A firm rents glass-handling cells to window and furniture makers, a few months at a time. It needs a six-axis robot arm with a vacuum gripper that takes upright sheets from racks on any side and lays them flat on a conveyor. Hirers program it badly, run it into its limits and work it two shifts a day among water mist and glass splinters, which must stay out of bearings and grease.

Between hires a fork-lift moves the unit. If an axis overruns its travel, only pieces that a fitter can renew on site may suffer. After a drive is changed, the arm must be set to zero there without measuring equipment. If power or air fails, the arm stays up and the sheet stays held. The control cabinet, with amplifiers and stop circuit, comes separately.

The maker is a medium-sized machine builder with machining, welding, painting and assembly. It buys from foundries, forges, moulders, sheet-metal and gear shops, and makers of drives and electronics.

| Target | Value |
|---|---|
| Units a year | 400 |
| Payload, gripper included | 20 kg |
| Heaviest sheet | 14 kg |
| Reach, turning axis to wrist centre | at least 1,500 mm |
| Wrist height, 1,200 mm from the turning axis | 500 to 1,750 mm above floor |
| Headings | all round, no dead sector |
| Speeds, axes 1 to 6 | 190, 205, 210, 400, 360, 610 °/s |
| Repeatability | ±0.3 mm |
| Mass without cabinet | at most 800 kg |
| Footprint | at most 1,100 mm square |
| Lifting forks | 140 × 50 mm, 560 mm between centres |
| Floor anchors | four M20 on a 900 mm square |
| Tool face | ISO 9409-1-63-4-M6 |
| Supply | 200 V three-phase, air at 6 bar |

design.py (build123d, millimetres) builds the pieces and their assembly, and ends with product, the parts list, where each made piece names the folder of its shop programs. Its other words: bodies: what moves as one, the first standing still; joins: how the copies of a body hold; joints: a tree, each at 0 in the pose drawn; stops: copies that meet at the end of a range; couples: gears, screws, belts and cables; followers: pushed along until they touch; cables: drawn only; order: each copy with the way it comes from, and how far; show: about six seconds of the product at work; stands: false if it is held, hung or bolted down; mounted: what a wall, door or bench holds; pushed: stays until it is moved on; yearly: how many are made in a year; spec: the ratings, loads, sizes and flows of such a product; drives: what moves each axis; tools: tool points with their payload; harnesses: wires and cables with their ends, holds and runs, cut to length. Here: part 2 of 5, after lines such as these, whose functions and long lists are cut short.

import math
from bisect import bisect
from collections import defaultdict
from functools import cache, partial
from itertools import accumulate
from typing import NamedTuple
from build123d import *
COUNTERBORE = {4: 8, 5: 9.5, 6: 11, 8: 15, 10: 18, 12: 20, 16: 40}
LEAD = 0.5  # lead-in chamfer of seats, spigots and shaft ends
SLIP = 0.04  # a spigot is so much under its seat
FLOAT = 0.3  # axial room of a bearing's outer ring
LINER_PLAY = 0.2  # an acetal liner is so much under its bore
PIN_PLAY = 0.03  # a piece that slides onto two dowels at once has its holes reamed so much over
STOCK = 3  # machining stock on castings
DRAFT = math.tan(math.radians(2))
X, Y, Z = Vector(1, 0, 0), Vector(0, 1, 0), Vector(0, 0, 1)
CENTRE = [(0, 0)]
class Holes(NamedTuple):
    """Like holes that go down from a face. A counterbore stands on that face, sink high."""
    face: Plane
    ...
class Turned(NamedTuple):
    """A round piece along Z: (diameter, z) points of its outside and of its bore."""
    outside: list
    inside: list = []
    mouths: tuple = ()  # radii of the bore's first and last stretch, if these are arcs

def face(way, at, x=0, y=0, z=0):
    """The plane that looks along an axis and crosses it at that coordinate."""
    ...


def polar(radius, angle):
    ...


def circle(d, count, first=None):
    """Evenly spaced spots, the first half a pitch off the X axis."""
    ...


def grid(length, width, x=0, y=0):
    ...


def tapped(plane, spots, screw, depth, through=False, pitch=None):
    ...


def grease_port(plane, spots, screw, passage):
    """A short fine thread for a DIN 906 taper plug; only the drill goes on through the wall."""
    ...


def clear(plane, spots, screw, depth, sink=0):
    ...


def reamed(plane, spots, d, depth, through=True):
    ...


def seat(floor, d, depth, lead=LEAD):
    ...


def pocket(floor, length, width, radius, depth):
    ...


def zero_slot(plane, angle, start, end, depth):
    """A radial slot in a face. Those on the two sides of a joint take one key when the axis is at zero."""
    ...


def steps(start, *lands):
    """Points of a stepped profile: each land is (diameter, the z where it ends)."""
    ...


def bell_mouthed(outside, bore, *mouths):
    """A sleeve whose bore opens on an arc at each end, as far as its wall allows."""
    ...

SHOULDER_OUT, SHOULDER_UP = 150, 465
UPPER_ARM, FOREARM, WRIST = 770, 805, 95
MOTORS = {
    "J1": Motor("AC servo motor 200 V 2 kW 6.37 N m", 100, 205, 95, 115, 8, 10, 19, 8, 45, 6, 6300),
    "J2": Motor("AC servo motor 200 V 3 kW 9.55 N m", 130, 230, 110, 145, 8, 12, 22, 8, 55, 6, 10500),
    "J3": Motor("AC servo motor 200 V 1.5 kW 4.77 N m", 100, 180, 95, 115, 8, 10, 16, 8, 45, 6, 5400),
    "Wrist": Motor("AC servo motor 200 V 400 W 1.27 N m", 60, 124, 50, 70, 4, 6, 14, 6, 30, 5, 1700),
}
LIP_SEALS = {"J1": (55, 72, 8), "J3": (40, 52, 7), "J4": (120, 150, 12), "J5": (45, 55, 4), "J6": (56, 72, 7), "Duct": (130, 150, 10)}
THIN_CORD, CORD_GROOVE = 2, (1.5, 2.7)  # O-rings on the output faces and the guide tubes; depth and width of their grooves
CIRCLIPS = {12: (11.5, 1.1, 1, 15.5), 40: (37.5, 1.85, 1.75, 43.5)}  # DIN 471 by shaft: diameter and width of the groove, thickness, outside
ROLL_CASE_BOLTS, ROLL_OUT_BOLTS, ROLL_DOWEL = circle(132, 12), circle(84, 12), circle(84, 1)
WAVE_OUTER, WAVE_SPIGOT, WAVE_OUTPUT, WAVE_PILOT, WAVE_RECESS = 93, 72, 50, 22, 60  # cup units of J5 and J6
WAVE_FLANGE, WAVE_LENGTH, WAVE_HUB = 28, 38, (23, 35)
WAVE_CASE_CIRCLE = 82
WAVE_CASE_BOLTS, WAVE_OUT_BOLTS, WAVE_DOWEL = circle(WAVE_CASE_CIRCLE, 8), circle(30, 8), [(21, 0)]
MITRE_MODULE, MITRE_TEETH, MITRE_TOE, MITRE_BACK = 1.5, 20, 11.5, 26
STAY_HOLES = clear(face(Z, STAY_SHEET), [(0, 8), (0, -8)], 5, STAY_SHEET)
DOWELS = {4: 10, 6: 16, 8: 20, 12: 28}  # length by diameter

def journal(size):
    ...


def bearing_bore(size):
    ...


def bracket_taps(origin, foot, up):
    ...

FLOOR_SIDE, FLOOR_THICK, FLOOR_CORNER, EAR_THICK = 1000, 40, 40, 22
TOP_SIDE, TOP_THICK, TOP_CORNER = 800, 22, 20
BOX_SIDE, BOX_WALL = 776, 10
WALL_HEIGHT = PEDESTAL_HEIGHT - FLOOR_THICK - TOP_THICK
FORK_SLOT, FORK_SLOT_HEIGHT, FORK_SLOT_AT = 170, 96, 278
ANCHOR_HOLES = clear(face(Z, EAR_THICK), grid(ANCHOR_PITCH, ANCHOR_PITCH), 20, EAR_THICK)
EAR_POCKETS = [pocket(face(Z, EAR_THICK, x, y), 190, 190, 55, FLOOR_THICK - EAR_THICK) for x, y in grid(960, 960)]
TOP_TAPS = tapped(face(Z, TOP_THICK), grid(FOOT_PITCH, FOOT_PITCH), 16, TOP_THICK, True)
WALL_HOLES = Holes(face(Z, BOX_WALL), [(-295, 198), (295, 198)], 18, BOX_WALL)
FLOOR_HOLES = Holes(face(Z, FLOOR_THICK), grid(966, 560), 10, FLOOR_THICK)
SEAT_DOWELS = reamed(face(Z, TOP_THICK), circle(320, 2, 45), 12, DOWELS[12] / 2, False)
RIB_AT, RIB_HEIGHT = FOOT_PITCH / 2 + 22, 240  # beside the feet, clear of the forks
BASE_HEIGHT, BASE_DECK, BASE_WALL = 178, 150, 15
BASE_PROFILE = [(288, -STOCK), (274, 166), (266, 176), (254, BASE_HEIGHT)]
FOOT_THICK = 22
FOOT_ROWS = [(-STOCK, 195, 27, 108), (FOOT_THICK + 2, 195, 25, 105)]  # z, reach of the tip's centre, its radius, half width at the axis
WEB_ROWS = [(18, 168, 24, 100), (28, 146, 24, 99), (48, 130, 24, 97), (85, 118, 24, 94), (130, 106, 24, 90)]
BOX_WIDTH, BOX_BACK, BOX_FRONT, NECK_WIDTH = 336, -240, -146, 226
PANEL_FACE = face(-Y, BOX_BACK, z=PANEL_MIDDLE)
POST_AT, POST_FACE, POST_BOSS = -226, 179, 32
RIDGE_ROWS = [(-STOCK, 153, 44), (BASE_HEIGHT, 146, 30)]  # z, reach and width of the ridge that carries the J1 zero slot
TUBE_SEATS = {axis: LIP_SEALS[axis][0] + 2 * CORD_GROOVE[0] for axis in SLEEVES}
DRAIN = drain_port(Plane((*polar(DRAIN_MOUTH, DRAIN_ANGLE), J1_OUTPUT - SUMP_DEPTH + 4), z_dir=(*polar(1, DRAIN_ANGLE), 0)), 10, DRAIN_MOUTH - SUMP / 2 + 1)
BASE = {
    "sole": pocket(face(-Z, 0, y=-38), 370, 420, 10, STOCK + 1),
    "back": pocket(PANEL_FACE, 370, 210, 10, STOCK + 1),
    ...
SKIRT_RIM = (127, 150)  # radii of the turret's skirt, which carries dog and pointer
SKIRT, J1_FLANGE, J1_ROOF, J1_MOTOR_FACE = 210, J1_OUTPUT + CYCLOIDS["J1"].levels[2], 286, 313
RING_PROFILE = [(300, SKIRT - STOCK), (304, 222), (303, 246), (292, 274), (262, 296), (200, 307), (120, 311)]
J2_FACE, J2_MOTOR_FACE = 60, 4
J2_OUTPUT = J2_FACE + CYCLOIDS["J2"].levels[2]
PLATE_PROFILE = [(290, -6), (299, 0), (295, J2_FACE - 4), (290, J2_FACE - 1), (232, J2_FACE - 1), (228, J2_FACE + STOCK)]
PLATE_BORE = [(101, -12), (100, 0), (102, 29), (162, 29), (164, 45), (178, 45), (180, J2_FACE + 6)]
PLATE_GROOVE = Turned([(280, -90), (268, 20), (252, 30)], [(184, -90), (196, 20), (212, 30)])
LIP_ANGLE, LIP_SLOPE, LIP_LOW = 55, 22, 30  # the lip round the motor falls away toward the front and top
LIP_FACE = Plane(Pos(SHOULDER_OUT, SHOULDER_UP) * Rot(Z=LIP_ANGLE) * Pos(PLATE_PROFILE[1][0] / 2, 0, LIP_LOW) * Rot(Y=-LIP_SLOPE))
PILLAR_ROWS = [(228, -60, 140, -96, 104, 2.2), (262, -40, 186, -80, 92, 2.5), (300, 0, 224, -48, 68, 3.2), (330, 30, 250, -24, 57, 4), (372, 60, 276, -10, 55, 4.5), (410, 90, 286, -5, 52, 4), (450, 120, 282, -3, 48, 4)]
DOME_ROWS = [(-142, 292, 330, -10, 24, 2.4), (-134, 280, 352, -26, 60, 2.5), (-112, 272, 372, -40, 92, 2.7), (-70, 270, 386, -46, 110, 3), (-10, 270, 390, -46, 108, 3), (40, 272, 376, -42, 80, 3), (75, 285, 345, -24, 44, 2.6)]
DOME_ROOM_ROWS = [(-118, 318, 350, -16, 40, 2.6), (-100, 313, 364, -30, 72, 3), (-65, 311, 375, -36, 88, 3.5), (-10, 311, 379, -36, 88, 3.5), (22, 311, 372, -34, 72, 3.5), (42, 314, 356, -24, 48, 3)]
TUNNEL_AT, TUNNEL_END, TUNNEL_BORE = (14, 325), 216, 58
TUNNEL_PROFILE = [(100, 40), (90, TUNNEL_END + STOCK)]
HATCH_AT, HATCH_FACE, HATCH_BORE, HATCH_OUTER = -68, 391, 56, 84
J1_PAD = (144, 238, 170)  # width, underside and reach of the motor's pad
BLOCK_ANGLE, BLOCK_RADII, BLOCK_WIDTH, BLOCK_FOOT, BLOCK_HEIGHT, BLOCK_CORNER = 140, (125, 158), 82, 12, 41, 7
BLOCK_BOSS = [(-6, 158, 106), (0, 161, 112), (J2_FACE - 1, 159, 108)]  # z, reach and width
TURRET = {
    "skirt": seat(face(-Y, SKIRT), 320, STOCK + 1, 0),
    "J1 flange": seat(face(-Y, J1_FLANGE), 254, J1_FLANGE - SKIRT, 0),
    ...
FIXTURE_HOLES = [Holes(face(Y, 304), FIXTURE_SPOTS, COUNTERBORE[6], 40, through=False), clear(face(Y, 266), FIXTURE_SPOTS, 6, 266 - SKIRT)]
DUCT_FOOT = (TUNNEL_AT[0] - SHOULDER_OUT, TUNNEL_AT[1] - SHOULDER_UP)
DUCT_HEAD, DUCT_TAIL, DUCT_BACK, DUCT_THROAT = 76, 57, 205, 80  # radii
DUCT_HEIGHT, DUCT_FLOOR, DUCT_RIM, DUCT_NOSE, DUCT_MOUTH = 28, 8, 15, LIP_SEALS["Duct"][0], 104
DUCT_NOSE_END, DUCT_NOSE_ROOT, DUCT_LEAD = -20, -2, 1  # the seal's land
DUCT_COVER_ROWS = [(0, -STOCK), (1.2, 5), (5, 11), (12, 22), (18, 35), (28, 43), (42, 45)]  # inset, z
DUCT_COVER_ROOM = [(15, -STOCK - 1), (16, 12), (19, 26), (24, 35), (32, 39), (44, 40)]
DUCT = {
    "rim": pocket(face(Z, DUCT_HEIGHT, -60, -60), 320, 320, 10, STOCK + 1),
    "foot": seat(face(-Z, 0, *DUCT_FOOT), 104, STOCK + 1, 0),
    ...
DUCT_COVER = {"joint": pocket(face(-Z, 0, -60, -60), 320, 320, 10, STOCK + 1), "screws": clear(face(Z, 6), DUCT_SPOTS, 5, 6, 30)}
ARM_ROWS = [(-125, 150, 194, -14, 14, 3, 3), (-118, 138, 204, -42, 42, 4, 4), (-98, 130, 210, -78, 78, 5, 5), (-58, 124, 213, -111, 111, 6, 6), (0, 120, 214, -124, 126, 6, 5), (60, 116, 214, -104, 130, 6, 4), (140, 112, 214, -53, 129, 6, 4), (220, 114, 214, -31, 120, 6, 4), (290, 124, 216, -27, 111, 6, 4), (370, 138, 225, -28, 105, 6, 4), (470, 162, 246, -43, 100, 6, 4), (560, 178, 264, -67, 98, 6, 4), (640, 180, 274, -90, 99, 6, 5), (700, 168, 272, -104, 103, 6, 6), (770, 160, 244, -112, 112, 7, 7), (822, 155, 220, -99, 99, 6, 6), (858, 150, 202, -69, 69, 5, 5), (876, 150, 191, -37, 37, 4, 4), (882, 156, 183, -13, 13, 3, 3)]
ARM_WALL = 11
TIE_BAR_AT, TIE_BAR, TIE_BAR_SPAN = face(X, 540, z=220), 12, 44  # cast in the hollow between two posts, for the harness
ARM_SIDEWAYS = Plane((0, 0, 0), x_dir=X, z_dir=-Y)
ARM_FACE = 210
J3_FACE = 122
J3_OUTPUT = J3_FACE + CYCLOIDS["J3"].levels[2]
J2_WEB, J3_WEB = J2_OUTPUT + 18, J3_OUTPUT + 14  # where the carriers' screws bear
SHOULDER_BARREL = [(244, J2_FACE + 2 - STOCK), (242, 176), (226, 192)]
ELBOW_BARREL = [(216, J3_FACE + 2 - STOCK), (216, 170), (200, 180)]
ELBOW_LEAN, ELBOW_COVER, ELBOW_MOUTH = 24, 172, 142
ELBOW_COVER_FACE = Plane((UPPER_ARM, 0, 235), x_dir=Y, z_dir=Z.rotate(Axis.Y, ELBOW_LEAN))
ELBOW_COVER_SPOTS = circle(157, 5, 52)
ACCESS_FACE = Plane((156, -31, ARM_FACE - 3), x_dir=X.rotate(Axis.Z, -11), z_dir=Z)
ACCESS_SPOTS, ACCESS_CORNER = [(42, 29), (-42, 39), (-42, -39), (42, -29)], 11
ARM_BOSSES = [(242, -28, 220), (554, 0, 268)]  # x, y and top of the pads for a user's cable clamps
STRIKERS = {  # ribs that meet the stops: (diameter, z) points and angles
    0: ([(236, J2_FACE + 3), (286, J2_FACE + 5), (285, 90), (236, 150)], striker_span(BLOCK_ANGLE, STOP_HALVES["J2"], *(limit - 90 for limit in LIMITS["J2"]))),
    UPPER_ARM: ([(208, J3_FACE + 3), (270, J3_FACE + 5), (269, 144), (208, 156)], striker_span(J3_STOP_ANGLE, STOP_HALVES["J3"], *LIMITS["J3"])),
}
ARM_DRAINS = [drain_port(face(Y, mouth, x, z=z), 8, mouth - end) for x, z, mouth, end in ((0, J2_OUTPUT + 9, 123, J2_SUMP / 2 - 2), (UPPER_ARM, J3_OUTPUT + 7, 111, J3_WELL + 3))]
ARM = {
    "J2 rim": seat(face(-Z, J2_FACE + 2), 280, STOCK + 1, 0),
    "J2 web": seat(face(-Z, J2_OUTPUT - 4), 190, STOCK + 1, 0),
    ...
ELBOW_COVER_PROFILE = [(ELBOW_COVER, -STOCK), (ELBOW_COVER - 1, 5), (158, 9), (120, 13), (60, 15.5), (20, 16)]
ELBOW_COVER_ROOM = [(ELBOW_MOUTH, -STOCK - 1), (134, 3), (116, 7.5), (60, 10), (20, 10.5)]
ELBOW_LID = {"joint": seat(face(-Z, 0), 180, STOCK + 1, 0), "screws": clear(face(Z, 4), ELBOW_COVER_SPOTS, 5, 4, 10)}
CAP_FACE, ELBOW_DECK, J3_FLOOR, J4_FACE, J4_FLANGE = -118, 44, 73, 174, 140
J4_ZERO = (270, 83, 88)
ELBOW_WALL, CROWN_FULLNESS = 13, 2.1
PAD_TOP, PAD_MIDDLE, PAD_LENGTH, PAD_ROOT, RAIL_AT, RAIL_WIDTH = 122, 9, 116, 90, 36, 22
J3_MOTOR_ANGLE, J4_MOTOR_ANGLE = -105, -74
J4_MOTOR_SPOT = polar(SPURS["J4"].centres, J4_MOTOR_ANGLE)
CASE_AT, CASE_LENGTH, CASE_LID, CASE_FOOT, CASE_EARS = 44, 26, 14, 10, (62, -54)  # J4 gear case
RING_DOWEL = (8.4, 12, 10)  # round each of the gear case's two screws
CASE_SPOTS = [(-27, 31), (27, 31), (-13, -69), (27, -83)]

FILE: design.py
CASE_DOWELS = [(-24, -38), (36, -27)]
LID_OUTLINE = [(-32, 38), (-38, CASE_FOOT), (-38, -18), (-14, -91), (33, -91), (53, -73), (38, CASE_FOOT), (32, 38)]
CASE_OUTLINE = [*LID_OUTLINE[:2], (-66, CASE_FOOT), (-66, 0), (-38, 0), *LID_OUTLINE[2:6], (40, 0), (74, 0), (74, CASE_FOOT), *LID_OUTLINE[6:]]
CASE_CORNER = 4.5
GEAR_CASE = {
    "gear room": seat(face(Z, 11), 69, CASE_LENGTH - 11, 0),
    "pinion room": seat(face(Z, 11, *J4_MOTOR_SPOT), 49, CASE_LENGTH - 11, 0),
    "bearing": seat(face(Z, 4), bearing_bore("6809"), 7),
    "way": seat(face(Z, -1), 50, 5, 0),
    "pinion way": seat(face(Z, -1, *J4_MOTOR_SPOT), 47, 12, 0),  # the motor comes out with its pinion on
    "motor pilot": seat(face(-Z, 3, *J4_MOTOR_SPOT), MOTORS["Wrist"].pilot, 3),
    "lid taps": tapped(face(Z, CASE_LENGTH), CASE_SPOTS, 4, 8),
    "motor taps": tapped(face(-Z, 0, *J4_MOTOR_SPOT), circle(MOTORS["Wrist"].bolts, 4, 45 - J4_MOTOR_ANGLE), 4, 8),
    "ears": clear(face(-Y, 0, z=CASE_LENGTH / 2), [(y, 0) for y in CASE_EARS], 8, CASE_FOOT),
    "ear dowels": reamed(face(Y, CASE_FOOT, z=CASE_LENGTH / 2), [(y, 0) for y in CASE_EARS], RING_DOWEL[1], RING_DOWEL[2] / 2 + 0.3, False),
    "lid dowels": reamed(face(Z, CASE_LENGTH), CASE_DOWELS, 4, DOWELS[4] / 2, False),
}
CASE_GREASE = grease_port(face(-Y, LID_OUTLINE[3][1], J4_MOTOR_SPOT[0], z=17), CENTRE, 8, 16)
GEAR_LID = {
    "bearing": seat(face(-Z, 7 + FLOAT), bearing_bore("6809"), 7 + FLOAT),
    "way": seat(face(-Z, CASE_LID + 1), 50, CASE_LID - 6 - FLOAT, 0),
    "pinion room": seat(face(-Z, 11.5, *J4_MOTOR_SPOT), 30, 11.5, 0),
    "screws": clear(face(Z, CASE_LID), CASE_SPOTS, 4, CASE_LID),
    "dowels": reamed(face(-Z, 0), [(x, -y) for x, y in CASE_DOWELS], 4 + PIN_PLAY, DOWELS[4] / 2 + 1, False),
}
LID_BRACKET = bracket_taps((5, LID_OUTLINE[3][1], -5), Z, -Y)

# Gears stand on the face that drives them
PINIONS = {"J1": (40, 36, 22, 40), "J3": (38, 28, 24, 38), "J4": (25, 26, 6, 19.5)}  # length, hub, teeth from and to
GEARS = {"J1": (16, 76, 20), "J3": (12, 55, 16)}  # width, diameter and top of the shoulder under the bearing
ROLL_GEAR_TEETH, ROLL_JOURNAL = (9, 21), journal("6809")
ROLL_BORE = 36.15  # the J4 gear drives the reducer's shaft by its key, and does not guide it
GUIDE_FLANGE, GUIDE_GROOVE = 3, 5
GUIDE_SIZES = {"J1": (82, 49, 162), "J3": (68, 35, 130)}  # flange, bore and length
GUIDE_TUBES = {
    axis: Turned(steps(-GUIDE_FLANGE, (flange, 0), (TUBE_SEATS[axis] - SLIP, GUIDE_GROOVE), (LIP_SEALS[axis][0], GUIDE_GROOVE + CORD_GROOVE[1]), (TUBE_SEATS[axis] - SLIP, 12), (LIP_SEALS[axis][0], length)), steps(-GUIDE_FLANGE, (bore, length)))
    for axis, (flange, bore, length) in GUIDE_SIZES.items()
}
GUIDE_SPOTS = {"J1": BASE["tube taps"].spots, "J3": ARM["tube taps"].spots, "J4": circle(50, 3)}
GUIDE_HOLES = {axis: clear(face(-Z, -GUIDE_FLANGE), GUIDE_SPOTS[axis], 4, GUIDE_FLANGE) for axis in GUIDE_TUBES}
# In the hollow joints the cables touch only acetal: each liner stands out of both ends of its tube or shaft, and has two bell mouths
LINER_FLANGE, LINER_SINK, LINER_TIP, LINER_MOUTH, ROLL_WAY = 10, 4, 5, 8, 27
LINER_SIZES = {axis: (flange, bore, GUIDE_FLANGE + length + LINER_TIP) for axis, (flange, bore, length) in GUIDE_SIZES.items()} | {"J4": (62, ROLL_WAY, 146)}
LINER_BORES = {"J1": 40, "J3": 28, "J4": 23}
LINERS = {axis: bell_mouthed(steps(-LINER_FLANGE, (flange, 0), (way - LINER_PLAY, length)), LINER_BORES[axis], LINER_MOUTH, LINER_MOUTH) for axis, (flange, way, length) in LINER_SIZES.items()}
LINER_HOLES = {axis: clear(face(-Z, sink - LINER_FLANGE), GUIDE_SPOTS[axis], 4, LINER_FLANGE - sink, sink) for axis, sink in (("J1", LINER_SINK + 2), ("J3", LINER_SINK), ("J4", LINER_SINK))}

# ---------------------------------------------------------------- forearm

J4_OUTPUT, TUBE_AT, FORK_AT = J4_FLANGE + 25, 185, 410
COLLAR, COLLAR_ROOT, COLLAR_THICK, TUBE, TUBE_BORE, TUBE_NECK, TUBE_LIP = 168, 140, 11, 112, 98, 60, 14
TUBE_LENGTH = FORK_AT - TUBE_AT
COLLAR_SPOTS, FORK_SPOTS = circle(152, 8), circle(80, 8)
COLLAR_DOWEL, FORK_DOWEL = circle(152, 1), circle(80, 1)
TUBE_BOSS = tapped(face(X, TUBE / 2 + 2, z=100), CENTRE, 6, 9, True)
OUTPUT_DISC = Turned(steps(-2, (120, 11), (COLLAR, 20), (104 - 3 * SLIP, 23)), steps(-2, (100, 0), (ROLL_WAY, 23)))
DISC = {
    "J4 zero slot": zero_slot(face(Z, 20), *J4_ZERO, 10),
    "screws": clear(face(Z, 17), ROLL_OUT_BOLTS, 5, 17, 6),
    "taps": tapped(face(Z, 20), COLLAR_SPOTS, 6, 9, True),
    "liner taps": tapped(face(Z, 23), GUIDE_SPOTS["J4"], 4, 8),
    "reducer dowel": reamed(face(Z, 23), ROLL_DOWEL, 6, 23),
    "collar dowel": reamed(face(Z, 20), COLLAR_DOWEL, 6, 9),
}
TUBE_FLARE = [(139, 14), (130, 26), (120, 46), (114, 70), (TUBE, 100)]
TUBE_CUTS = {
    "collar": seat(face(-Z, 0), COLLAR + 8, STOCK + 1, 0),
    "pilot": seat(face(-Z, 4), 104, 4),
    "end": seat(face(Z, TUBE_LENGTH), TUBE + 8, STOCK + 1, 0),
    "neck": seat(face(Z, TUBE_LENGTH - TUBE_LIP - STOCK - 1), TUBE_NECK, TUBE_LIP + STOCK + 1),
    "collar screws": clear(face(Z, COLLAR_THICK), COLLAR_SPOTS, 6, COLLAR_THICK),
    "fork screws": clear(face(-Z, TUBE_LENGTH - TUBE_LIP), FORK_SPOTS, 8, TUBE_LIP),
    "collar dowel": reamed(face(-Z, 0), COLLAR_DOWEL, 6, COLLAR_THICK + STOCK),
    "fork dowel": reamed(face(Z, TUBE_LENGTH), FORK_DOWEL, 6, TUBE_LIP + STOCK),
}
TUBE_BACK_FACE = seat(face(-Z, TUBE_LENGTH - TUBE_LIP), 96, STOCK + 2, 0)
FORK_SIDE, FORK_GAP, LEDGE, MOTOR_PLATE = 74, 50, 54, 4
COVER_REAR, COVER_HALF, CHEEK = 470, 50, 58
HUMP_ROWS = [(FORK_AT - 5 - STOCK, -56, 56, -56, 56, 2), (435, -56, 58, -58, 58, 2.1), (465, -57, 61, -60, 60, 3), (495, -57, 64, -60, 60, 5), (515, -56, 64, -60, 60, 6), (535, -52, 62, -60, 60, 7), (560, -48, 60, -60, 60, 8), (610, -46, 60, -60, 60, 8), (650, -44, 48, -58, 58, 6)]
FORK_THROAT = [(668, 75), (696, 10), (696, -85), (890, -85), (890, 75)]
WRIST_MOTORS = {"J5": (615, -1), "J6": (525, 1)}  # place along the fork and side of the belt
MOTOR_PLATE_SIZE, MOTOR_PLATE_SPOTS, PLATE_SLOT = (102, 66), grid(86, 38), 4  # the screws lie between the belt's two sides
MOTOR_PLATE_TAPS = tapped(face(Z, MOTOR_PLATE), circle(MOTORS["Wrist"].bolts, 4), 4, MOTOR_PLATE, True)
COVER_SPOTS = [(426, 0), *((x, s * 44) for x in (470, 540, 606, 676, 744) for s in (1, -1)), (FOREARM + 34, 39), (FOREARM + 34, -39)]
SIDE_COVER_ROWS = [(0, -STOCK), (1, 4), (4, 8.5), (9, 14), (14, 19.5), (21, 21.5), (30, 22)]
SIDE_COVER_ROOM = [(13, -STOCK - 1), (14, 6), (16, 13), (20, 17), (30, 17.5)]
BELLY_AT, BELLY_FACE, BELLY_SIZE = 592, -58, (102, 56, 4)
BELLY_SPOTS = grid(120, 94)
BELLY_ROWS = [(0, 0, -STOCK), (1.2, 1, 5), (7, 6, 10), (19, 16, 16), (38, 29, 21), (62, 41, 22)]  # inset of the ends, of the sides, z
BELLY_ROOM = [(10, 14, -STOCK - 1), (11, 15, 3), (17, 18, 9.5), (27, 24, 13.5), (44, 33, 16.3), (64, 43, 17)]
OUTLET_FACE, CLIP_FACE = face(Y, 57, 565), face(Y, 58, 498, z=-40)
CHEEK_CLIP_AT, CHEEK_PAD = 784, -60  # a pad under the left cheek holds the conduit so close to the J5 axis that the frame swings past it
CHEEK_CLIP_FACE = face(-Y, CHEEK_PAD, CHEEK_CLIP_AT, z=-(FORK_GAP + FORK_SIDE) / 2)
NECK_CLIP_FACE = face(-Y, -54, 438, z=-4)
OUTLET_SPOTS, PORT_SPOTS = [(x, z) for x in (-33, -10) for z in (-24, -8, 8, 24)], [(11, 26), (11, 0), (11, -26)]
CHEEK_SEAT = 57
FORK = {
    "end": seat(face(-X, FORK_AT - 5), TUBE + 12, STOCK + 1, 0),
    "belly": pocket(face(-Y, BELLY_FACE, BELLY_AT), 240, 140, 10, STOCK + 3),
    "outlet pad": pocket(OUTLET_FACE, 90, 110, 11, 30),
    "clip pad": seat(CLIP_FACE, 36, 10, 0),
    "clip tap": tapped(CLIP_FACE, CENTRE, 6, 8.5),
    "cheek pad": seat(CHEEK_CLIP_FACE, 50, STOCK + 1, 0),
    "cheek taps": tapped(CHEEK_CLIP_FACE, [spot[::-1] for spot in STAY_HOLES.spots], 5, 10),
    "neck pad": seat(Plane(NECK_CLIP_FACE.location * Pos(14, 0)), 52, STOCK + 2, 0),
    "neck tap": tapped(NECK_CLIP_FACE, CENTRE, 6, 8.5),
    "tube taps": tapped(face(-X, FORK_AT), FORK_SPOTS, 8, 18),
    "cable way": seat(face(-X, FORK_AT + 10, y=6), 26, 15, 0),
    "J5 zero slot": zero_slot(face(Y, CHEEK + 2, FOREARM), -90, FORK_GAP - 3, FORK_GAP + 3, 7),
    "tube dowel": reamed(face(-X, FORK_AT), FORK_DOWEL, 6, DOWELS[6] / 2, False),
    "bracket": bracket_taps((FORK_AT - 5, -7.5, 0), -Y, -X),
    "belly taps": tapped(face(-Y, BELLY_FACE, BELLY_AT), BELLY_SPOTS, 4, 9),
    "outlets": tapped(OUTLET_FACE, OUTLET_SPOTS, 6, 13, True),
    "ports": tapped(OUTLET_FACE, PORT_SPOTS, 14, 13, True),
}
for side, way in (("right", Z), ("left", -Z)):
    FORK |= {
        f"{side} side": pocket(face(way, FORK_SIDE * way.Z, 640), 480, 140, 10, STOCK + 1),
        f"{side} ledge": pocket(face(way, LEDGE * way.Z, 570), 204, 70, 7, FORK_SIDE - LEDGE),
        f"{side} flange": seat(face(way, CHEEK_SEAT * way.Z, FOREARM), WAVE_OUTER + 1, FORK_SIDE - CHEEK_SEAT, 0),
        f"{side} bore": seat(face(way, (FORK_GAP - 1) * way.Z, FOREARM), WAVE_SPIGOT, CHEEK_SEAT - FORK_GAP + 1),
        f"{side} flange taps": tapped(face(way, CHEEK_SEAT * way.Z, FOREARM), WAVE_CASE_BOLTS, 4, CHEEK_SEAT - FORK_GAP, True),
        f"{side} plate taps": tapped(face(way, LEDGE * way.Z, WRIST_MOTORS["J6" if way.Z > 0 else "J5"][0]), MOTOR_PLATE_SPOTS, 4, 7.5),
        f"{side} cover taps": tapped(face(way, FORK_SIDE * way.Z), COVER_SPOTS, 4, 8),
    }
SIDE_COVER = {"joint": pocket(face(-Z, 0, 640), 480, 140, 10, STOCK + 1), "screws": clear(face(Z, 4), COVER_SPOTS, 4, 4, 14)}
BELLY = {"joint": pocket(face(-Z, 0), 230, 130, 10, STOCK + 1), "screws": clear(face(Z, 5), BELLY_SPOTS, 4, 5)}
BELLY_NOTCHES = [seat(face(Z, 5, x, y * 1.06), 14, 35, 0) for x, y in BELLY_SPOTS]

# ---------------------------------------------------------------- wrist

WRIST_BARREL, WRIST_SIDE, WRIST_BORE = 104, 48, 44
J5_OUTPUT = CHEEK_SEAT - WAVE_FLANGE
TRUNNION_SEAT, NOSE_FACE, NOSE_BORE, CARRIER_FLANGE, PULLEY_AT = 39, 39, 37, 4, 72
J6_OUTPUT = NOSE_FACE + CARRIER_FLANGE + WAVE_LENGTH
HUB_THICK = 8
HUB_SEAT = J5_OUTPUT - HUB_THICK
TRUNNION_SPOTS, HUB_SPOTS, HUB_DOWEL = circle(58, 6), circle(58, 6, 0)[1:], circle(58, 1, 150)
NOSE_SPOTS = [spot for k, spot in enumerate(circle(WAVE_CASE_CIRCLE, 8, 0)) if k % 4 != 2]  # the J5 reducer and the trunnion lie behind the other two
WRIST_CUTS = {
    "right side": seat(face(Z, WRIST_SIDE), 120, STOCK + 1, 0),
    "trunnion seat": seat(face(Z, TRUNNION_SEAT), 71, WRIST_SIDE - TRUNNION_SEAT, 0),
    "gear room": seat(face(Z, -HUB_SEAT - 1), WRIST_BORE, TRUNNION_SEAT + HUB_SEAT + 1),
    "J5 zero slot": zero_slot(face(Z, WRIST_SIDE), 90, 49, 55, 6),
    "left side": seat(face(-Z, -WRIST_SIDE), 120, STOCK + 1, 0),
    "reducer room": seat(face(-Z, -HUB_SEAT), WAVE_SPIGOT + 1, WRIST_SIDE - HUB_SEAT, 0),
    "nose": seat(face(X, NOSE_FACE), 132, STOCK + 2, 0),
    "nose bore": seat(face(X, 0), NOSE_BORE, NOSE_FACE),
    "hub screws": clear(face(Z, 32), HUB_SPOTS, 5, 32 + HUB_SEAT, TRUNNION_SEAT - 32),
    "hub dowel": reamed(face(-Z, -HUB_SEAT), [(x, -y) for x, y in HUB_DOWEL], 6, DOWELS[6] / 2 + 1, False),
    "trunnion taps": tapped(face(Z, TRUNNION_SEAT), TRUNNION_SPOTS, 4, 8),
    "nose taps": tapped(face(X, NOSE_FACE), NOSE_SPOTS, 4, 10),
}
WRIST_GREASE = [grease_port(face(way, (WRIST_BARREL / 2 + 1) * way.Y, z=8), CENTRE, 8, 33) for way in (Y, -Y)]
WRIST_HUB = Turned(steps(-2, (WAVE_PILOT - SLIP, 0), (70, HUB_THICK), (WRIST_BORE - SLIP, HUB_THICK + 2)), steps(-2, (bearing_bore("688"), 3 + FLOAT), (13, HUB_THICK + 2)))
HUB = {
    "screws": clear(face(Z, 4.7), WAVE_OUT_BOLTS, 5, 4.7, 5.3),
    "taps": tapped(face(Z, HUB_THICK), HUB_SPOTS, 5, HUB_THICK, True),
    "body dowel": reamed(face(Z, HUB_THICK), HUB_DOWEL, 6, HUB_THICK),
    "reducer dowel": reamed(face(-Z, 0), WAVE_DOWEL, 4, 4.5, False),
}
SHAFT_JOURNAL, SHAFT_SEAT = journal("6803"), bearing_bore("6803")
MITRE_FLOAT = 0.1
TRUNNION = Turned(steps(0, (WRIST_BORE - SLIP, 13), (70, 21), (45, 32), (journal("6808"), 39), (CIRCLIPS[40][0], 39 + CIRCLIPS[40][1]), (journal("6808"), 46)), steps(0, (SHAFT_SEAT, 5), (23, 41 - MITRE_FLOAT), (SHAFT_SEAT, 46)))
TRUNNION_HOLES = clear(face(Z, 16.5), TRUNNION_SPOTS, 4, 3.5, 4.5)
SUPPORT_RING = Turned(steps(-7, (WAVE_SPIGOT - SLIP, 0), (WAVE_OUTER, 9)), steps(-7, (55, -2), (48, 1 - FLOAT), (bearing_bore("6808"), 9)))
SUPPORT_HOLES = clear(face(Z, 9), WAVE_CASE_BOLTS, 4, 9)
BEARING_CAP = Turned(steps(-1.5, (WAVE_RECESS - SLIP, 0), (WAVE_OUTER, 3), (60, 4.7)), steps(-1.5, (SHAFT_SEAT, 3.5), (23, 4.7)))
BEARING_CAP_HOLES = clear(face(Z, 3), WAVE_CASE_BOLTS, 4, 3)
BEARING_CARRIER = Turned(steps(MITRE_BACK - NOSE_FACE, (NOSE_BORE - SLIP, 0), (WAVE_OUTER, CARRIER_FLANGE), (WAVE_RECESS - SLIP, 5.5), (36, 7)), steps(MITRE_BACK - NOSE_FACE, (SHAFT_SEAT, -8), (23, 2 - MITRE_FLOAT), (SHAFT_SEAT, 7)))
CARRIER_HOLES = clear(face(Z, CARRIER_FLANGE), NOSE_SPOTS, 4, CARRIER_FLANGE)
SEAL_CAP_LENGTH = 32.5
SEAL_CAP = Turned(steps(0, (WAVE_OUTER, SEAL_CAP_LENGTH)), steps(0, (WAVE_SPIGOT, SEAL_CAP_LENGTH)))
SEAL_CAP_CUTS = {"J6 zero slot": zero_slot(face(Z, SEAL_CAP_LENGTH), 270, 43, 49, 6), "screws": clear(face(Z, 17.5), NOSE_SPOTS, 4, 17.5, SEAL_CAP_LENGTH - 17.5)}
KEYED = 0.02  # a keyed seat is so much under its hub's bore
SHAFTS = {  # profile; keyseats as (nominal diameter, middle); tapped ends
    "J5 shaft": (Turned(steps(0, (journal("688"), 5), (10, 22), (12 - KEYED, 26 - CIRCLIPS[12][1]), (CIRCLIPS[12][0], 26), (12 - KEYED, 38), (20, 39.5), (SHAFT_JOURNAL, 46), (14 - KEYED, 58))), [(12, 32), (14, 52)], [Z]),
    "Cross shaft": (Turned(steps(0, (12 - KEYED, 14), (SHAFT_JOURNAL, 60), (14 - KEYED, 72))), [(12, 7), (14, 66)], [Z, -Z]),
    "J6 shaft": (Turned(steps(0, (12 - KEYED, 14), (SHAFT_JOURNAL, 34), (12 - KEYED, 45.7))), [(12, 7), (12, 39.8)], [Z, -Z]),
}
PULLEY_TEETH, BELT_PITCH, PULLEY_OUTER, PULLEY_FLANGE, PULLEY_WIDTH, BELT_WIDTH = 30, 5, 46.6, 54, 10, 9  # HTD 5M
GROOVE_WIDTH, GROOVE_DEPTH = 3.2, 2.2
PULLEY_HUBS = {"Driven pulley": (20, 1), "Motor pulley": (26, 13)}
WASHER_SHEET = 2
FLANGE_FACE = WRIST - J6_OUTPUT
FLANGE_RIM = 8.5
TOOL_FLANGE = Turned(steps(-2, (LIP_SEALS["J6"][0], FLANGE_FACE - FLANGE_RIM), (80, FLANGE_FACE)), steps(-2, (WAVE_OUTPUT, 0), (0, FLANGE_FACE - 6), (40, FLANGE_FACE)))
TOOL_SPOTS, TOOL_PIN = circle(63, 4), [(31.5, 0)]  # ISO 9409-1-63-4-M6
FLANGE = {
    "J6 zero slot": zero_slot(face(Z, FLANGE_FACE), 270, 39, 43, FLANGE_RIM + 1),
    "screws": clear(face(Z, 3), WAVE_OUT_BOLTS, 5, 3, 5),  # the heads stay out of the tool's centring recess
    "taps": tapped(face(Z, FLANGE_FACE), TOOL_SPOTS, 6, FLANGE_RIM, True),
    "pin": reamed(face(Z, FLANGE_FACE), TOOL_PIN, 6, FLANGE_RIM),
    "reducer dowel": HUB["reducer dowel"],
}

# ---------------------------------------------------------------- gripper (Z out of the flange, X across the frame)

ADAPTER_THICK = 8
ADAPTER = Turned(steps(-5, (40 - SLIP, 0), (80, ADAPTER_THICK)))
ADAPTER_HOLES = [clear(face(Z, ADAPTER_THICK), TOOL_SPOTS, 6, ADAPTER_THICK), reamed(face(Z, ADAPTER_THICK), TOOL_PIN, 6, ADAPTER_THICK)]
FRAME_SIZE, FRAME_MIDDLE, FRAME_THICK, FRAME_CORNER = (290, 476), -78, 10, 16
WINDOW_SIZE, WINDOW_AT = (174, 126), 116
CUP_SPOTS = grid(234, 416, FRAME_MIDDLE)
TEE_SPOTS, TEE_ANGLES, CUP_ANGLES = [(FRAME_MIDDLE, side * 188) for side in (1, -1)], (180, 90), (215, -20, 130, 195)  # the tees lie behind the frame
EJECTOR_AT, EJECTOR_SIZE = (-46, 220), (90, 34, 42)
FRAME_STAY = (48, -152)  # so far from the axis that the conduit's end passes round the fork however the wrist is bent
CHEEK_CLIP_ANGLE, FRAME_CLIP_ANGLE = 60, 10  # from the slope of their stays
FRAME_CLIPS = [  # piece, screw and angle
    ("Pair clip", (38, -70), -90),
    ("Pair clip", (30, 70), -105),
    ("Line clip", (-112, 0), -90),
    ("Line clip", (-184, -142), 205),
]
FRAME = {
    "screws": clear(face(Z, 5), TOOL_SPOTS, 6, 5, FRAME_THICK - 5),
    "pin": reamed(face(Z, FRAME_THICK), TOOL_PIN, 6, FRAME_THICK),
    "stems": Holes(face(Z, FRAME_THICK), CUP_SPOTS, 12.5, FRAME_THICK),
    "tees": tapped(face(Z, FRAME_THICK), TEE_SPOTS, 6, FRAME_THICK, True),
    "ejector taps": tapped(face(Z, FRAME_THICK, *EJECTOR_AT), [(-30, 0), (30, 0)], 4, FRAME_THICK, True),
    "stay taps": tapped(face(Z, FRAME_THICK, *FRAME_STAY), [spot[::-1] for spot in STAY_HOLES.spots], 5, FRAME_THICK, True),
    "clip taps": tapped(face(Z, FRAME_THICK), [spot for _, spot, _ in FRAME_CLIPS], 6, FRAME_THICK, True),
}
STEM_LENGTH, CUP, CUP_HOLDER, CUP_HEIGHT = 44, 120, (26, 16), 20
STEM = Turned(steps(-26, (12, -8), (9.4, -4), (12, 0), (21, 10), (13, STEM_LENGTH), (6.2, STEM_LENGTH + 2.5), (8, STEM_LENGTH + 9)))
STEM_FLATS = (17, 3, 8)

# ---------------------------------------------------------------- sketches and bodies


def even(rows, count):
    """Rows at even steps, on curves that pass through the given ones and never overshoot them."""
    spans = [math.hypot(b[0] - a[0], max(abs(v - u) for u, v in zip(a[1:], b[1:]))) for a, b in zip(rows, rows[1:])]
    rates = [[(v - u) / h for u, v in zip(a, b)] for a, b, h in zip(rows, rows[1:], spans)]
    slopes = [rates[0], *([2 * p * q / (p + q) if p * q > 0 else 0 for p, q in zip(a, b)] for a, b in zip(rates, rates[1:])), rates[-1]]
    out = []
    for i in range(count):
        s, k = i * sum(spans) / (count - 1), 0
        while k < len(spans) - 1 and s > spans[k]:
            s, k = s - spans[k], k + 1
        t, h = s / spans[k], spans[k]
        out.append([(1 + 2 * t) * (1 - t) ** 2 * a + t * (1 - t) ** 2 * h * p + t * t * (3 - 2 * t) * b + t * t * (t - 1) * h * q for a, b, p, q in zip(rows[k], rows[k + 1], slopes[k], slopes[k + 1])])
    return out


def section(x, y0, y1, z0, z1, upper, lower=None):
    """The outline across X: widest at the parting z = 0, drafted both ways. Fullness 2 is an ellipse, 6 nearly square."""
    middle, half, edges = (y0 + y1) / 2, (y1 - y0) / 2, []
    for high, power in ((z1, upper), (z0, lower or upper)):
        lean = DRAFT * abs(high)
        turns = [k * math.pi / 400 for k in range(401)]
        rise = [math.sin(t) ** (2 / power) if 0 < k < 400 else 0 for k, t in enumerate(turns)]
        fine = [(middle + (half - lean * r) * math.copysign(abs(math.cos(t)) ** (2 / power), math.cos(t)), high * r) for t, r in zip(turns, rise)]
        run = [0, *accumulate(map(math.dist, fine, fine[1:]))]
        spots = [(bisect(run, s := run[-1] * k / 16) - 1, s) for k in range(1, 16)]
        points = [fine[0], *([u + (v - u) * (s - run[i]) / (run[i + 1] - run[i]) for u, v in zip(fine[i], fine[i + 1])] for i, s in spots), fine[-1]]
        ways = [Vector(0, -lean, way * high).normalized() * (run[-1] / 16) for way in (1, -1)]
        edges.append(Edge.make_spline([Vector(x, *p) for p in points], ways, parameters=list(range(17)), scale=False))
    return Wire(edges)


def body(rows, at=Plane.XY, count=16):
    """A smooth solid along X through its sections."""
    return Solid.make_loft([at * section(*row) for row in even(rows, count)])


def hoop(points, z):
    """A closed smooth curve through the points, in four pieces."""
    count, spots = len(points), [Vector(x, y, z) for x, y in points] * 2
    whole = Edge.make_spline(spots[:count], periodic=True, parameters=list(range(count + 1))).geom_adaptor()
    cuts = [count * k // 4 for k in range(5)]
    return Wire([Edge.make_spline(spots[a:b + 1], [Vector(whole.DN(k, 1)) for k in (a, b)], parameters=list(range(a, b + 1)), scale=False) for a, b in zip(cuts, cuts[1:])])


def oval(z, x, y, half_x, half_y, fullness):
    reach = [(c, s, (abs(c) ** fullness + abs(s) ** fullness) ** (-1 / fullness)) for c, s in circle(2, 24)]
    return hoop([(x + half_x * c * r, y + half_y * s * r) for c, s, r in reach], z)


def elbow_outline(z, x, y, half_x, half_y, fullness, forehead=None, up=1):
    """An oval whose upper quarters, crown and forehead, have a fullness of their own."""
    powers = [fullness if s * up <= 0 else CROWN_FULLNESS if c < 0 else forehead or fullness for c, s in circle(2, 24)]
    reach = [(c, s, (abs(c) ** power + abs(s) ** power) ** (-1 / power)) for (c, s), power in zip(circle(2, 24), powers)]
    return hoop([(x + half_x * c * r, y + half_y * s * r) for c, s, r in reach], z)


def stacked(outline, rows, count=12):
    """A smooth solid along Z through an outline that changes from row to row."""
    return Solid.make_loft([outline(*row) for row in (even(rows, count) if len(rows) > 2 else rows)])


def duct_outline(inset, z):
    head, tail = Vector(0, 0, z), Vector(*DUCT_FOOT, z)
    span, way = (tail - head).length, (tail - head).normalized()

    def flank(radius):
        """Start, middle and end of the arc that touches both round ends; hollow if its radius is negative."""
        a, b, sense = radius - DUCT_HEAD, radius - DUCT_TAIL, math.copysign(1, radius)
        along = (a * a - b * b + span * span) / (2 * span)
        centre = head + way * along + way.cross(Z) * math.sqrt(a * a - along * along)
        return [centre + (spot - centre).normalized() * (sense * (radius - inset)) for spot in (head, (head + tail) / 2, tail)]

    back, throat, arc = flank(DUCT_BACK), flank(-DUCT_THROAT), Edge.make_three_point_arc
    return Wire([arc(back[0], head - way * (DUCT_HEAD - inset), throat[0]), arc(*throat), arc(throat[2], tail + way * (DUCT_TAIL - inset), back[2]), arc(*back[::-1])])


def cheek_outline(inset, z):
    """The fork from the side: a bar with round ends that swells about the wrist."""
    half, cheek, blend = COVER_HALF - inset, CHEEK - inset, 80 + inset
    angle = 180 - math.degrees(math.asin((half + blend) / (cheek + blend)))
    start, (u, v) = FOREARM + polar(cheek + blend, angle)[0], polar(cheek, angle)
    a, b, c, d, e, f = (Vector(x, y, z) for x, y in ((COVER_REAR, half), (COVER_REAR, -half), (start, -half), (FOREARM + u, -v), (FOREARM + u, v), (start, half)))
    (i, j), arc = polar(blend, (angle + 90) / 2), Edge.make_three_point_arc
    return Wire([arc(a, (COVER_REAR - half, 0, z), b), Edge.make_line(b, c), arc(c, (start - i, j - half - blend, z), d), arc(d, (FOREARM + cheek, 0, z), e), arc(e, (start - i, half + blend - j, z), f), Edge.make_line(f, a)])


def rounded(corners, radius, plane=Plane.XY):
    """The sketch that lies within radius of a point, a line or a convex polygon."""
    with BuildSketch(plane) as sketch:
        if len(corners) == 1:
            with Locations(*corners):
                Circle(radius)
        elif len(corners) == 2:
            SlotCenterPoint((Vector(corners[0]) + Vector(corners[1])) / 2, corners[0], 2 * radius)
        else:
            Polygon(*corners, align=None)
            offset(amount=radius)
    return sketch.sketch


def filleted(points, radius, plane=Plane.XY):
    with BuildSketch(plane) as sketch:
        Polygon(*points, align=None)
        fillet(sketch.vertices(), radius)
    return sketch.sketch


def skirt_arc(width):
    """A piece of the turret's skirt, on the X axis."""
    inner, outer = SKIRT_RIM
    with BuildSketch() as sketch:
        Circle(outer)
        Circle(inner, mode=Mode.SUBTRACT)
        Rectangle(2 * outer, width, align=(Align.MIN, Align.CENTER), mode=Mode.INTERSECT)
        fillet(sketch.vertices().filter_by(lambda corner: abs(corner.Y) > 1), 2)
    return sketch.sketch


def broken(points, side):
    """A profile with a lead-in on each outer corner but those of a ring's groove; side is 1 outside and -1 in a bore."""
    closed = [(points[0][0] - side * 9, points[0][1]), *points, (points[-1][0] - side * 9, points[-1][1])]
    grooved = {z for a, b, c, d in zip(points, points[1:], points[2:], points[3:]) if side > 0 and a[0] == d[0] > b[0] and c[1] - b[1] <= CORD_GROOVE[1] for z in (b[1], c[1])}
    out = []
    for before, (d, z), after in zip(closed, closed[1:], closed[2:]):
        if z in grooved:
            out.append((d, z))
        elif d and before[1] == z and side * (d - before[0]) > 3 * LEAD:
            out += [(d - side * 2 * LEAD, z), (d, z + LEAD)]
        elif d and after[1] == z and side * (d - after[0]) > 3 * LEAD:
            out += [(d, z - LEAD), (d - side * 2 * LEAD, z)]
        else:
            out.append((d, z))
    return out


def spin(outside, inside=(), at=Plane.XY, smooth=False, mode=Mode.ADD, arc=360):
    """Revolves (diameter, z) points about the Z of a plane."""
    outer = [(d / 2, z) for d, z in outside]
    inner = [(d / 2, z) for d, z in inside] or [(0, outer[0][1]), (0, outer[-1][1])]
    with BuildSketch(Plane(at.origin, x_dir=at.x_dir, z_dir=-at.y_dir)) as half:
        with BuildLine():
            Spline(*map(tuple, even(outer, 14))) if smooth else Polyline(*outer)
            Polyline(outer[-1], *inner[::-1], outer[0])
        make_face()
    revolve(half.sketch, Axis(at.origin, at.z_dir), arc, mode=mode)


def turn(shape):
    spin(broken(shape.outside, 1), shape.inside and broken(shape.inside, -1))


def bell_bore(shape):
    a, b, c, d = ((diameter / 2, z) for diameter, z in shape.inside)
    with BuildSketch(Plane.XZ) as half:
        with BuildLine():
            RadiusArc(a, b, shape.mouths[0])
            Line(b, c)
            RadiusArc(c, d, shape.mouths[1])
            Polyline(d, (0, d[1]), (0, a[1]), a)
        make_face()
    revolve(half.sketch, Axis.Z, mode=Mode.SUBTRACT)


def ring(outer, inner, start, end, at=Plane.XY, mode=Mode.ADD):
    spin(steps(start, (outer, end)), steps(start, (inner, end)), at, mode=mode)


def drilled_depth(holes):
    """How deep the drill's full diameter goes in a blind hole."""
    return holes.passage or holes.depth + (2 * holes.pitch or 1)


@cache
def hole_tool(*sizes):
    d, depth, kind, through, screw, sink, pitch, _ = sizes
    profile = steps(-depth - through * 0.01, (d, 0))
    if not through:
        core, end = d - (pitch or 0.2 * (kind == "reamed")), drilled_depth(Holes(None, None, *sizes))
        profile = [(0.2, -end - 0.3 * core), *steps(-end, (core, -depth)), *profile[core == d:]]
    elif kind == "tapped":
        profile = steps(-depth - 1, (d, 0))
    with BuildPart() as tool:
        spin(profile + (steps(0, (COUNTERBORE[screw], sink)) if sink else []))
    return tool.solid()


def machine(*features):
    """Cuts seats, pockets and holes out of the part that is being built."""
    for feature in features:
        if isinstance(feature, Holes):
            add([hole_tool(*feature[2:]).moved(feature.face.location * Pos(*spot)) for spot in feature.spots], mode=Mode.SUBTRACT)
        elif feature.lead:
            d, depth, lead = 2 * feature.radius, feature.depth, feature.lead
            spin([(d, 0), (d, depth - lead), (d + 2 * lead, depth)], at=feature.floor, mode=Mode.SUBTRACT)
        else:
            extrude(rounded(feature.corners, feature.radius, feature.floor), feature.depth, dir=feature.floor.z_dir, mode=Mode.SUBTRACT)


def turned_piece(shape, *features):
    with BuildPart() as piece:
        turn(shape)
        machine(*features)
    return piece.part


def cast_piece(outside, room, *features):
    with BuildPart() as piece:
        add(outside)
        add(room, mode=Mode.SUBTRACT)
        machine(*features)
    return piece.part


def plate_piece(outline, thickness, *features):
    with BuildPart() as piece:
        extrude(outline, thickness, dir=Z)
        machine(*features)
    return piece.part


# ---------------------------------------------------------------- pedestal


def make_floor_plate():
    return plate_piece(filleted(grid(FLOOR_SIDE, FLOOR_SIDE), FLOOR_CORNER), FLOOR_THICK, *EAR_POCKETS, ANCHOR_HOLES, FLOOR_HOLES)


def make_top_plate():
    return plate_piece(filleted(grid(TOP_SIDE, TOP_SIDE), TOP_CORNER), TOP_THICK, TOP_TAPS, SEAT_DOWELS)


def make_end_wall():
    with BuildPart() as wall:
        Box(BOX_SIDE, WALL_HEIGHT, BOX_WALL, align=(Align.CENTER, Align.MIN, Align.MIN))
    return wall.part


def make_rib():
    with BuildPart() as rib:
        Box(BOX_SIDE - 2 * BOX_WALL, RIB_HEIGHT, BOX_WALL, align=(Align.CENTER, Align.MIN, Align.MIN))
    return rib.part


def make_side_wall():
    with BuildPart() as wall:
        with BuildSketch():
            Rectangle(BOX_SIDE - 2 * BOX_WALL, WALL_HEIGHT, align=(Align.CENTER, Align.MIN))
            with Locations((-FORK_SLOT_AT, 0), (FORK_SLOT_AT, 0)):
                RectangleRounded(FORK_SLOT, 2 * FORK_SLOT_HEIGHT, 5, mode=Mode.SUBTRACT)
        extrude(amount=BOX_WALL)
        machine(WALL_HOLES)
    return wall.part


# ---------------------------------------------------------------- castings: outside with stock, cored room, finished piece


def foot_outline(z, reach, tip, waist):
    """Two opposite feet on a diagonal."""
    (u, v), edges = polar(tip, 68), []
    for angle in (45, 225):
        a, b, c, d, e = (Vector(x, y, z).rotate(Axis.Z, angle) for x, y in ((0, -waist), (reach + u, -v), (reach + tip, 0), (reach + u, v), (0, waist)))
        edges += [Edge.make_line(a, b), Edge.make_three_point_arc(b, c, d), Edge.make_line(d, e)]
    return Wire(edges)


def box_outline(inset, z):
    side, neck, back, front = BOX_WIDTH / 2 - inset, NECK_WIDTH / 2 - inset, BOX_BACK - STOCK, BOX_FRONT - inset
    half = [(side, back), (side, front + 2), (side - 22, front - 18), (neck, front - 16), (neck, -40)]
    return filleted([*half, *((-x, y) for x, y in half[::-1])], 4, Plane.XY.offset(z)).wire()


def lug_outline(z, reach, width, plane=Plane.XY):
    """A lug on a round wall, on the X axis of a plane."""
    return filleted(grid(36, width, reach - 18), 13, plane.offset(z))


@cache
def base_outside():
    with BuildPart() as base:
        spin(BASE_PROFILE)
        for angle in (0, 90):
            add(stacked(foot_outline, FOOT_ROWS), rotation=(0, 0, angle))
            add(stacked(foot_outline, WEB_ROWS, 8), rotation=(0, 0, angle))
        add(Solid.make_loft([box_outline(*row) for row in ((-4, -STOCK), (0, 166), (3, 174), (10, BASE_HEIGHT - 1))], ruled=True))
        extrude(filleted(grid(BOX_WIDTH - 4, 30, y=BOX_FRONT - 10), 4, Plane.XY.offset(-STOCK)), FOOT_THICK + STOCK + 1)
        spin([(POST_BOSS + 1, 160), (POST_BOSS - 1, POST_FACE + STOCK)], at=face(Z, 0, y=POST_AT))
        loft([lug_outline(*row) for row in RIDGE_ROWS])
    return base.part


@cache
def base_room(past=10):
    """Open below and behind.."""
    inner = BASE_PROFILE[1][0] - 2 * BASE_WALL
    with BuildPart() as room:
        spin([(216, -past), (216, 22), (inner + 6, 40), (inner, BASE_DECK - 8), (inner - 24, BASE_DECK + 4), (164, BASE_DECK + 4), (150, BASE_DECK - STOCK)])
        extrude(filleted(grid(300, 126), 10, PANEL_FACE.offset(past)), -past - 60)
        extrude(filleted(grid(180, 110, y=4), 14, PANEL_FACE), -180)
    return room.part


def make_base():
    return cast_piece(base_outside(), base_room(), *BASE.values(), DRAIN)


def lip_relief(outside, over=0):
    """What falls away from the shoulder plate's lip, within a profile."""
    with BuildPart() as relief:
        spin(outside, steps(outside[0][1], (230, outside[-1][1])), face(Z, 0, SHOULDER_OUT, SHOULDER_UP).rotated((0, 0, LIP_ANGLE + 180)))
        split(bisect_by=LIP_FACE.offset(over), keep=Keep.BOTTOM)
    return relief.part


@cache
def turret_outside():
    shoulder = face(Z, 0, SHOULDER_OUT, SHOULDER_UP)
    width, under, reach = J1_PAD
    with BuildPart() as turret:
        spin(PLATE_PROFILE, at=shoulder.rotated((0, 0, 90)))
        add(lip_relief(steps(-10, (320, J2_FACE))), mode=Mode.SUBTRACT)
        loft([lug_outline(*row, shoulder.rotated((0, 0, BLOCK_ANGLE))) for row in BLOCK_BOSS], ruled=True)
        add(body([(h, -x1, -x0, *rest) for h, x0, x1, *rest in PILLAR_ROWS], Plane.XY.rotated((0, 0, 90))))
        spin(PLATE_GROOVE.outside, PLATE_GROOVE.inside, at=shoulder.rotated((0, 0, 90)), mode=Mode.SUBTRACT)
        spin(PLATE_BORE, at=shoulder.rotated((0, 0, 90)), mode=Mode.SUBTRACT)
        spin(RING_PROFILE, at=face(Y, 0).rotated((0, 90, 0)), smooth=True)
        add(body(DOME_ROWS))
        spin(TUNNEL_PROFILE, at=face(Z, 0, *TUNNEL_AT))
        spin([(HATCH_OUTER + 4, 330), (HATCH_OUTER, HATCH_FACE + 2), (2, HATCH_FACE + STOCK + 1)], at=face(Y, 0, HATCH_AT))
        top = J1_MOTOR_FACE + STOCK
        loft([filleted(grid(width + 2 * grow, top - under + 2 * grow, y=(top + under) / 2), 8, Plane.XY.offset(z)) for grow, z in ((3, -30), (0, -reach))])
    return turret.part


@cache
def turret_room(past=6):
    """The J1 gear room, the dome over it, its hatch and the tunnel.."""
    with BuildPart() as room:
        add(body(DOME_ROOM_ROWS))
        spin([(246, SKIRT - past), (246, J1_FLANGE - STOCK), (192, J1_FLANGE - STOCK), (180, J1_FLANGE + 17), (180, 254), (240, 256), (250, 262), (248, 276), (236, J1_ROOF - STOCK), (66, J1_ROOF - STOCK), (66, 335)], at=face(Y, 0))
        extrude(filleted([(85, 264), (155, 264), (185, 306), (85, 306)], 10, Plane.XY.offset(-28)), 72)
        spin([(30, 40), (TUNNEL_BORE, 62), (TUNNEL_BORE, TUNNEL_END + past)], at=face(Z, 0, *TUNNEL_AT))
        ring(HATCH_BORE, 0, 345, HATCH_FACE + past, face(Y, 0, HATCH_AT))
    return room.part


def make_turret():
    return cast_piece(turret_outside(), turret_room(), *TURRET.values(), *FIXTURE_HOLES)


@cache
def duct_outside():
    with BuildPart() as duct:
        add(stacked(duct_outline, [(1, 1), (0, DUCT_HEIGHT + STOCK)]))
        spin([(88, -STOCK), (90, 4)], at=face(Z, 0, *DUCT_FOOT))
        spin([(DUCT_NOSE + 2 * STOCK, DUCT_NOSE_END), (DUCT_NOSE + 2 * STOCK + 2, 4)])
    return duct.part


@cache
def duct_room():
    with BuildPart() as room:
        add(stacked(duct_outline, [(DUCT_RIM + 1, DUCT_FLOOR + 2), (DUCT_RIM, DUCT_HEIGHT + STOCK + 1)]))
        spin([(42, 0), (40, DUCT["bracket pad"].floor.origin.Z + STOCK)], at=DUCT["bracket pad"].floor.offset(-DUCT["bracket pad"].floor.origin.Z), mode=Mode.SUBTRACT)
        spin([(DUCT_MOUTH + 8, -21), (DUCT_MOUTH + 10, 14)])
        spin([(TUNNEL_BORE, -STOCK - 1), (TUNNEL_BORE + 1.5, 14)], at=face(Z, 0, *DUCT_FOOT))
    return room.part


def make_cable_duct():
    land = [(DUCT_NOSE - 2 * DUCT_LEAD - 2, DUCT_NOSE_END - 1), (DUCT_NOSE, DUCT_NOSE_END + DUCT_LEAD), (DUCT_NOSE, DUCT_NOSE_ROOT)]
    with BuildPart() as duct:
        add(cast_piece(duct_outside(), duct_room(), *DUCT.values()))
        spin(steps(DUCT_NOSE_END - 1, (DUCT_NOSE + 20, DUCT_NOSE_ROOT)), land, mode=Mode.SUBTRACT)
    return duct.part


def duct_cover_bodies():
    return stacked(duct_outline, DUCT_COVER_ROWS, 20), stacked(duct_outline, DUCT_COVER_ROOM)


def make_duct_cover():
    return cast_piece(*duct_cover_bodies(), *DUCT_COVER.values())


@cache
def arm_outside():
    with BuildPart() as arm:
        add(body(ARM_ROWS, ARM_SIDEWAYS, 56))
        spin(SHOULDER_BARREL, at=Plane.XY.rotated((0, 0, 100)))
        spin(ELBOW_BARREL, at=face(Z, 0, UPPER_ARM).rotated((0, 0, 100)))
        for x, (profile, (start, end)) in STRIKERS.items():
            spin(profile[1:3], profile[::3], face(Z, 0, x).rotated((0, 0, start)), arc=end - start)
        for x, y, top in ARM_BOSSES:
            add(stacked(oval, [(top - 20, x, y, 20, 42, 2.6), (top + STOCK, x, y, 12, 34, 2.6)]))
    return arm.part


@cache
def arm_room(past=6):
    """The hollow from shoulder to elbow, open under the duct, the access plate and the elbow cover.."""
    rows = [(x, inner + ARM_WALL + 2, outer - ARM_WALL - 3, rear + ARM_WALL + 1, front - ARM_WALL, *fullness) for x, inner, outer, rear, front, *fullness in ARM_ROWS[6:14]]
    with BuildPart() as room:
        add(body([(30, J2_WEB + 8, 184, -60, 60, 5, 5), (85, J2_WEB + 5, 194, -66, 100, 6, 4), *rows, (752, J3_WEB + 10, 222, -48, 48, 4, 4)], ARM_SIDEWAYS, 30))
        pad = ARM["bracket pad"].floor
        spin([(50, -20), (42, STOCK)], at=pad, mode=Mode.SUBTRACT)
        ring(TIE_BAR - 2, 0, -TIE_BAR_SPAN / 2, TIE_BAR_SPAN / 2, TIE_BAR_AT, Mode.SUBTRACT)
        for side in (1, -1):
            ring(TIE_BAR, 0, 170, 270, face(Z, 0, TIE_BAR_AT.origin.X + side * TIE_BAR_SPAN / 2).rotated((0, 0, 90)), Mode.SUBTRACT)
        for seat_face, spots in ((ACCESS_FACE, ACCESS_SPOTS), (ELBOW_COVER_FACE, ELBOW_COVER_SPOTS[:2])):
            for spot in spots:
                spin([(14, -18), (18, 4)], at=Plane(seat_face.location * Pos(*spot)), mode=Mode.SUBTRACT)
        spin([(196, J2_WEB + STOCK), (204, J2_WEB + 10), (204, 176), (186, 188), (141, 190), (141, ARM_FACE + past)])
        extrude(filleted(grid(64, 54), 12, ACCESS_FACE.offset(past + 4)), -past - 30)
        spin([(124, J3_WEB + STOCK), (124, 204), (90, 222)], at=face(Z, 0, UPPER_ARM).rotated((0, 0, 20)))
        spin([(ELBOW_MOUTH, -16), (ELBOW_MOUTH, past + 14)], at=ELBOW_COVER_FACE)
        ring(116, 0, 196, 250, face(Z, 0, UPPER_ARM - 7).rotated((0, 0, 40)))
    return room.part


@cache
def arm_skirts(past=6):
    """The rooms of the two reducers.."""
    with BuildPart() as skirts:
        spin([(226, J2_FACE - past), (226, J2_OUTPUT - 16), (208, J2_OUTPUT - 4 - STOCK)])
        spin([(198, J3_FACE - past), (198, J3_OUTPUT - 11), (188, J3_OUTPUT - 4 - STOCK)], at=face(Z, 0, UPPER_ARM))
    return skirts.part


def make_upper_arm():
    with BuildPart() as arm:
        add(arm_outside())
        add(arm_room(), mode=Mode.SUBTRACT)
        add(arm_skirts(), mode=Mode.SUBTRACT)
        machine(*ARM.values(), *ARM_DRAINS)
    return arm.part


def elbow_cover_bodies():
    with BuildPart() as outside:
        spin(ELBOW_COVER_PROFILE[:2])
        spin(ELBOW_COVER_PROFILE[1:], smooth=True)
    with BuildPart() as room:
        spin(ELBOW_COVER_ROOM)
    return outside.part, room.part


def make_elbow_cover():
    return cast_piece(*elbow_cover_bodies(), *ELBOW_LID.values())


def inward(row, wall, z):
    _, x, y, half_x, half_y, fullness = row
    return z, x, y, half_x - wall, half_y - wall, fullness


def rail_outline(inset, z):
    """A rail from the side: its ends lean out toward the housing."""
    half, top = PAD_LENGTH / 2 - inset, PAD_TOP + STOCK - inset
    return filleted([(PAD_MIDDLE + x, y) for x, y in ((-half - 9, PAD_ROOT), (half + 9, PAD_ROOT), (half, top), (-half, top))], 6, Plane.XY.offset(z))
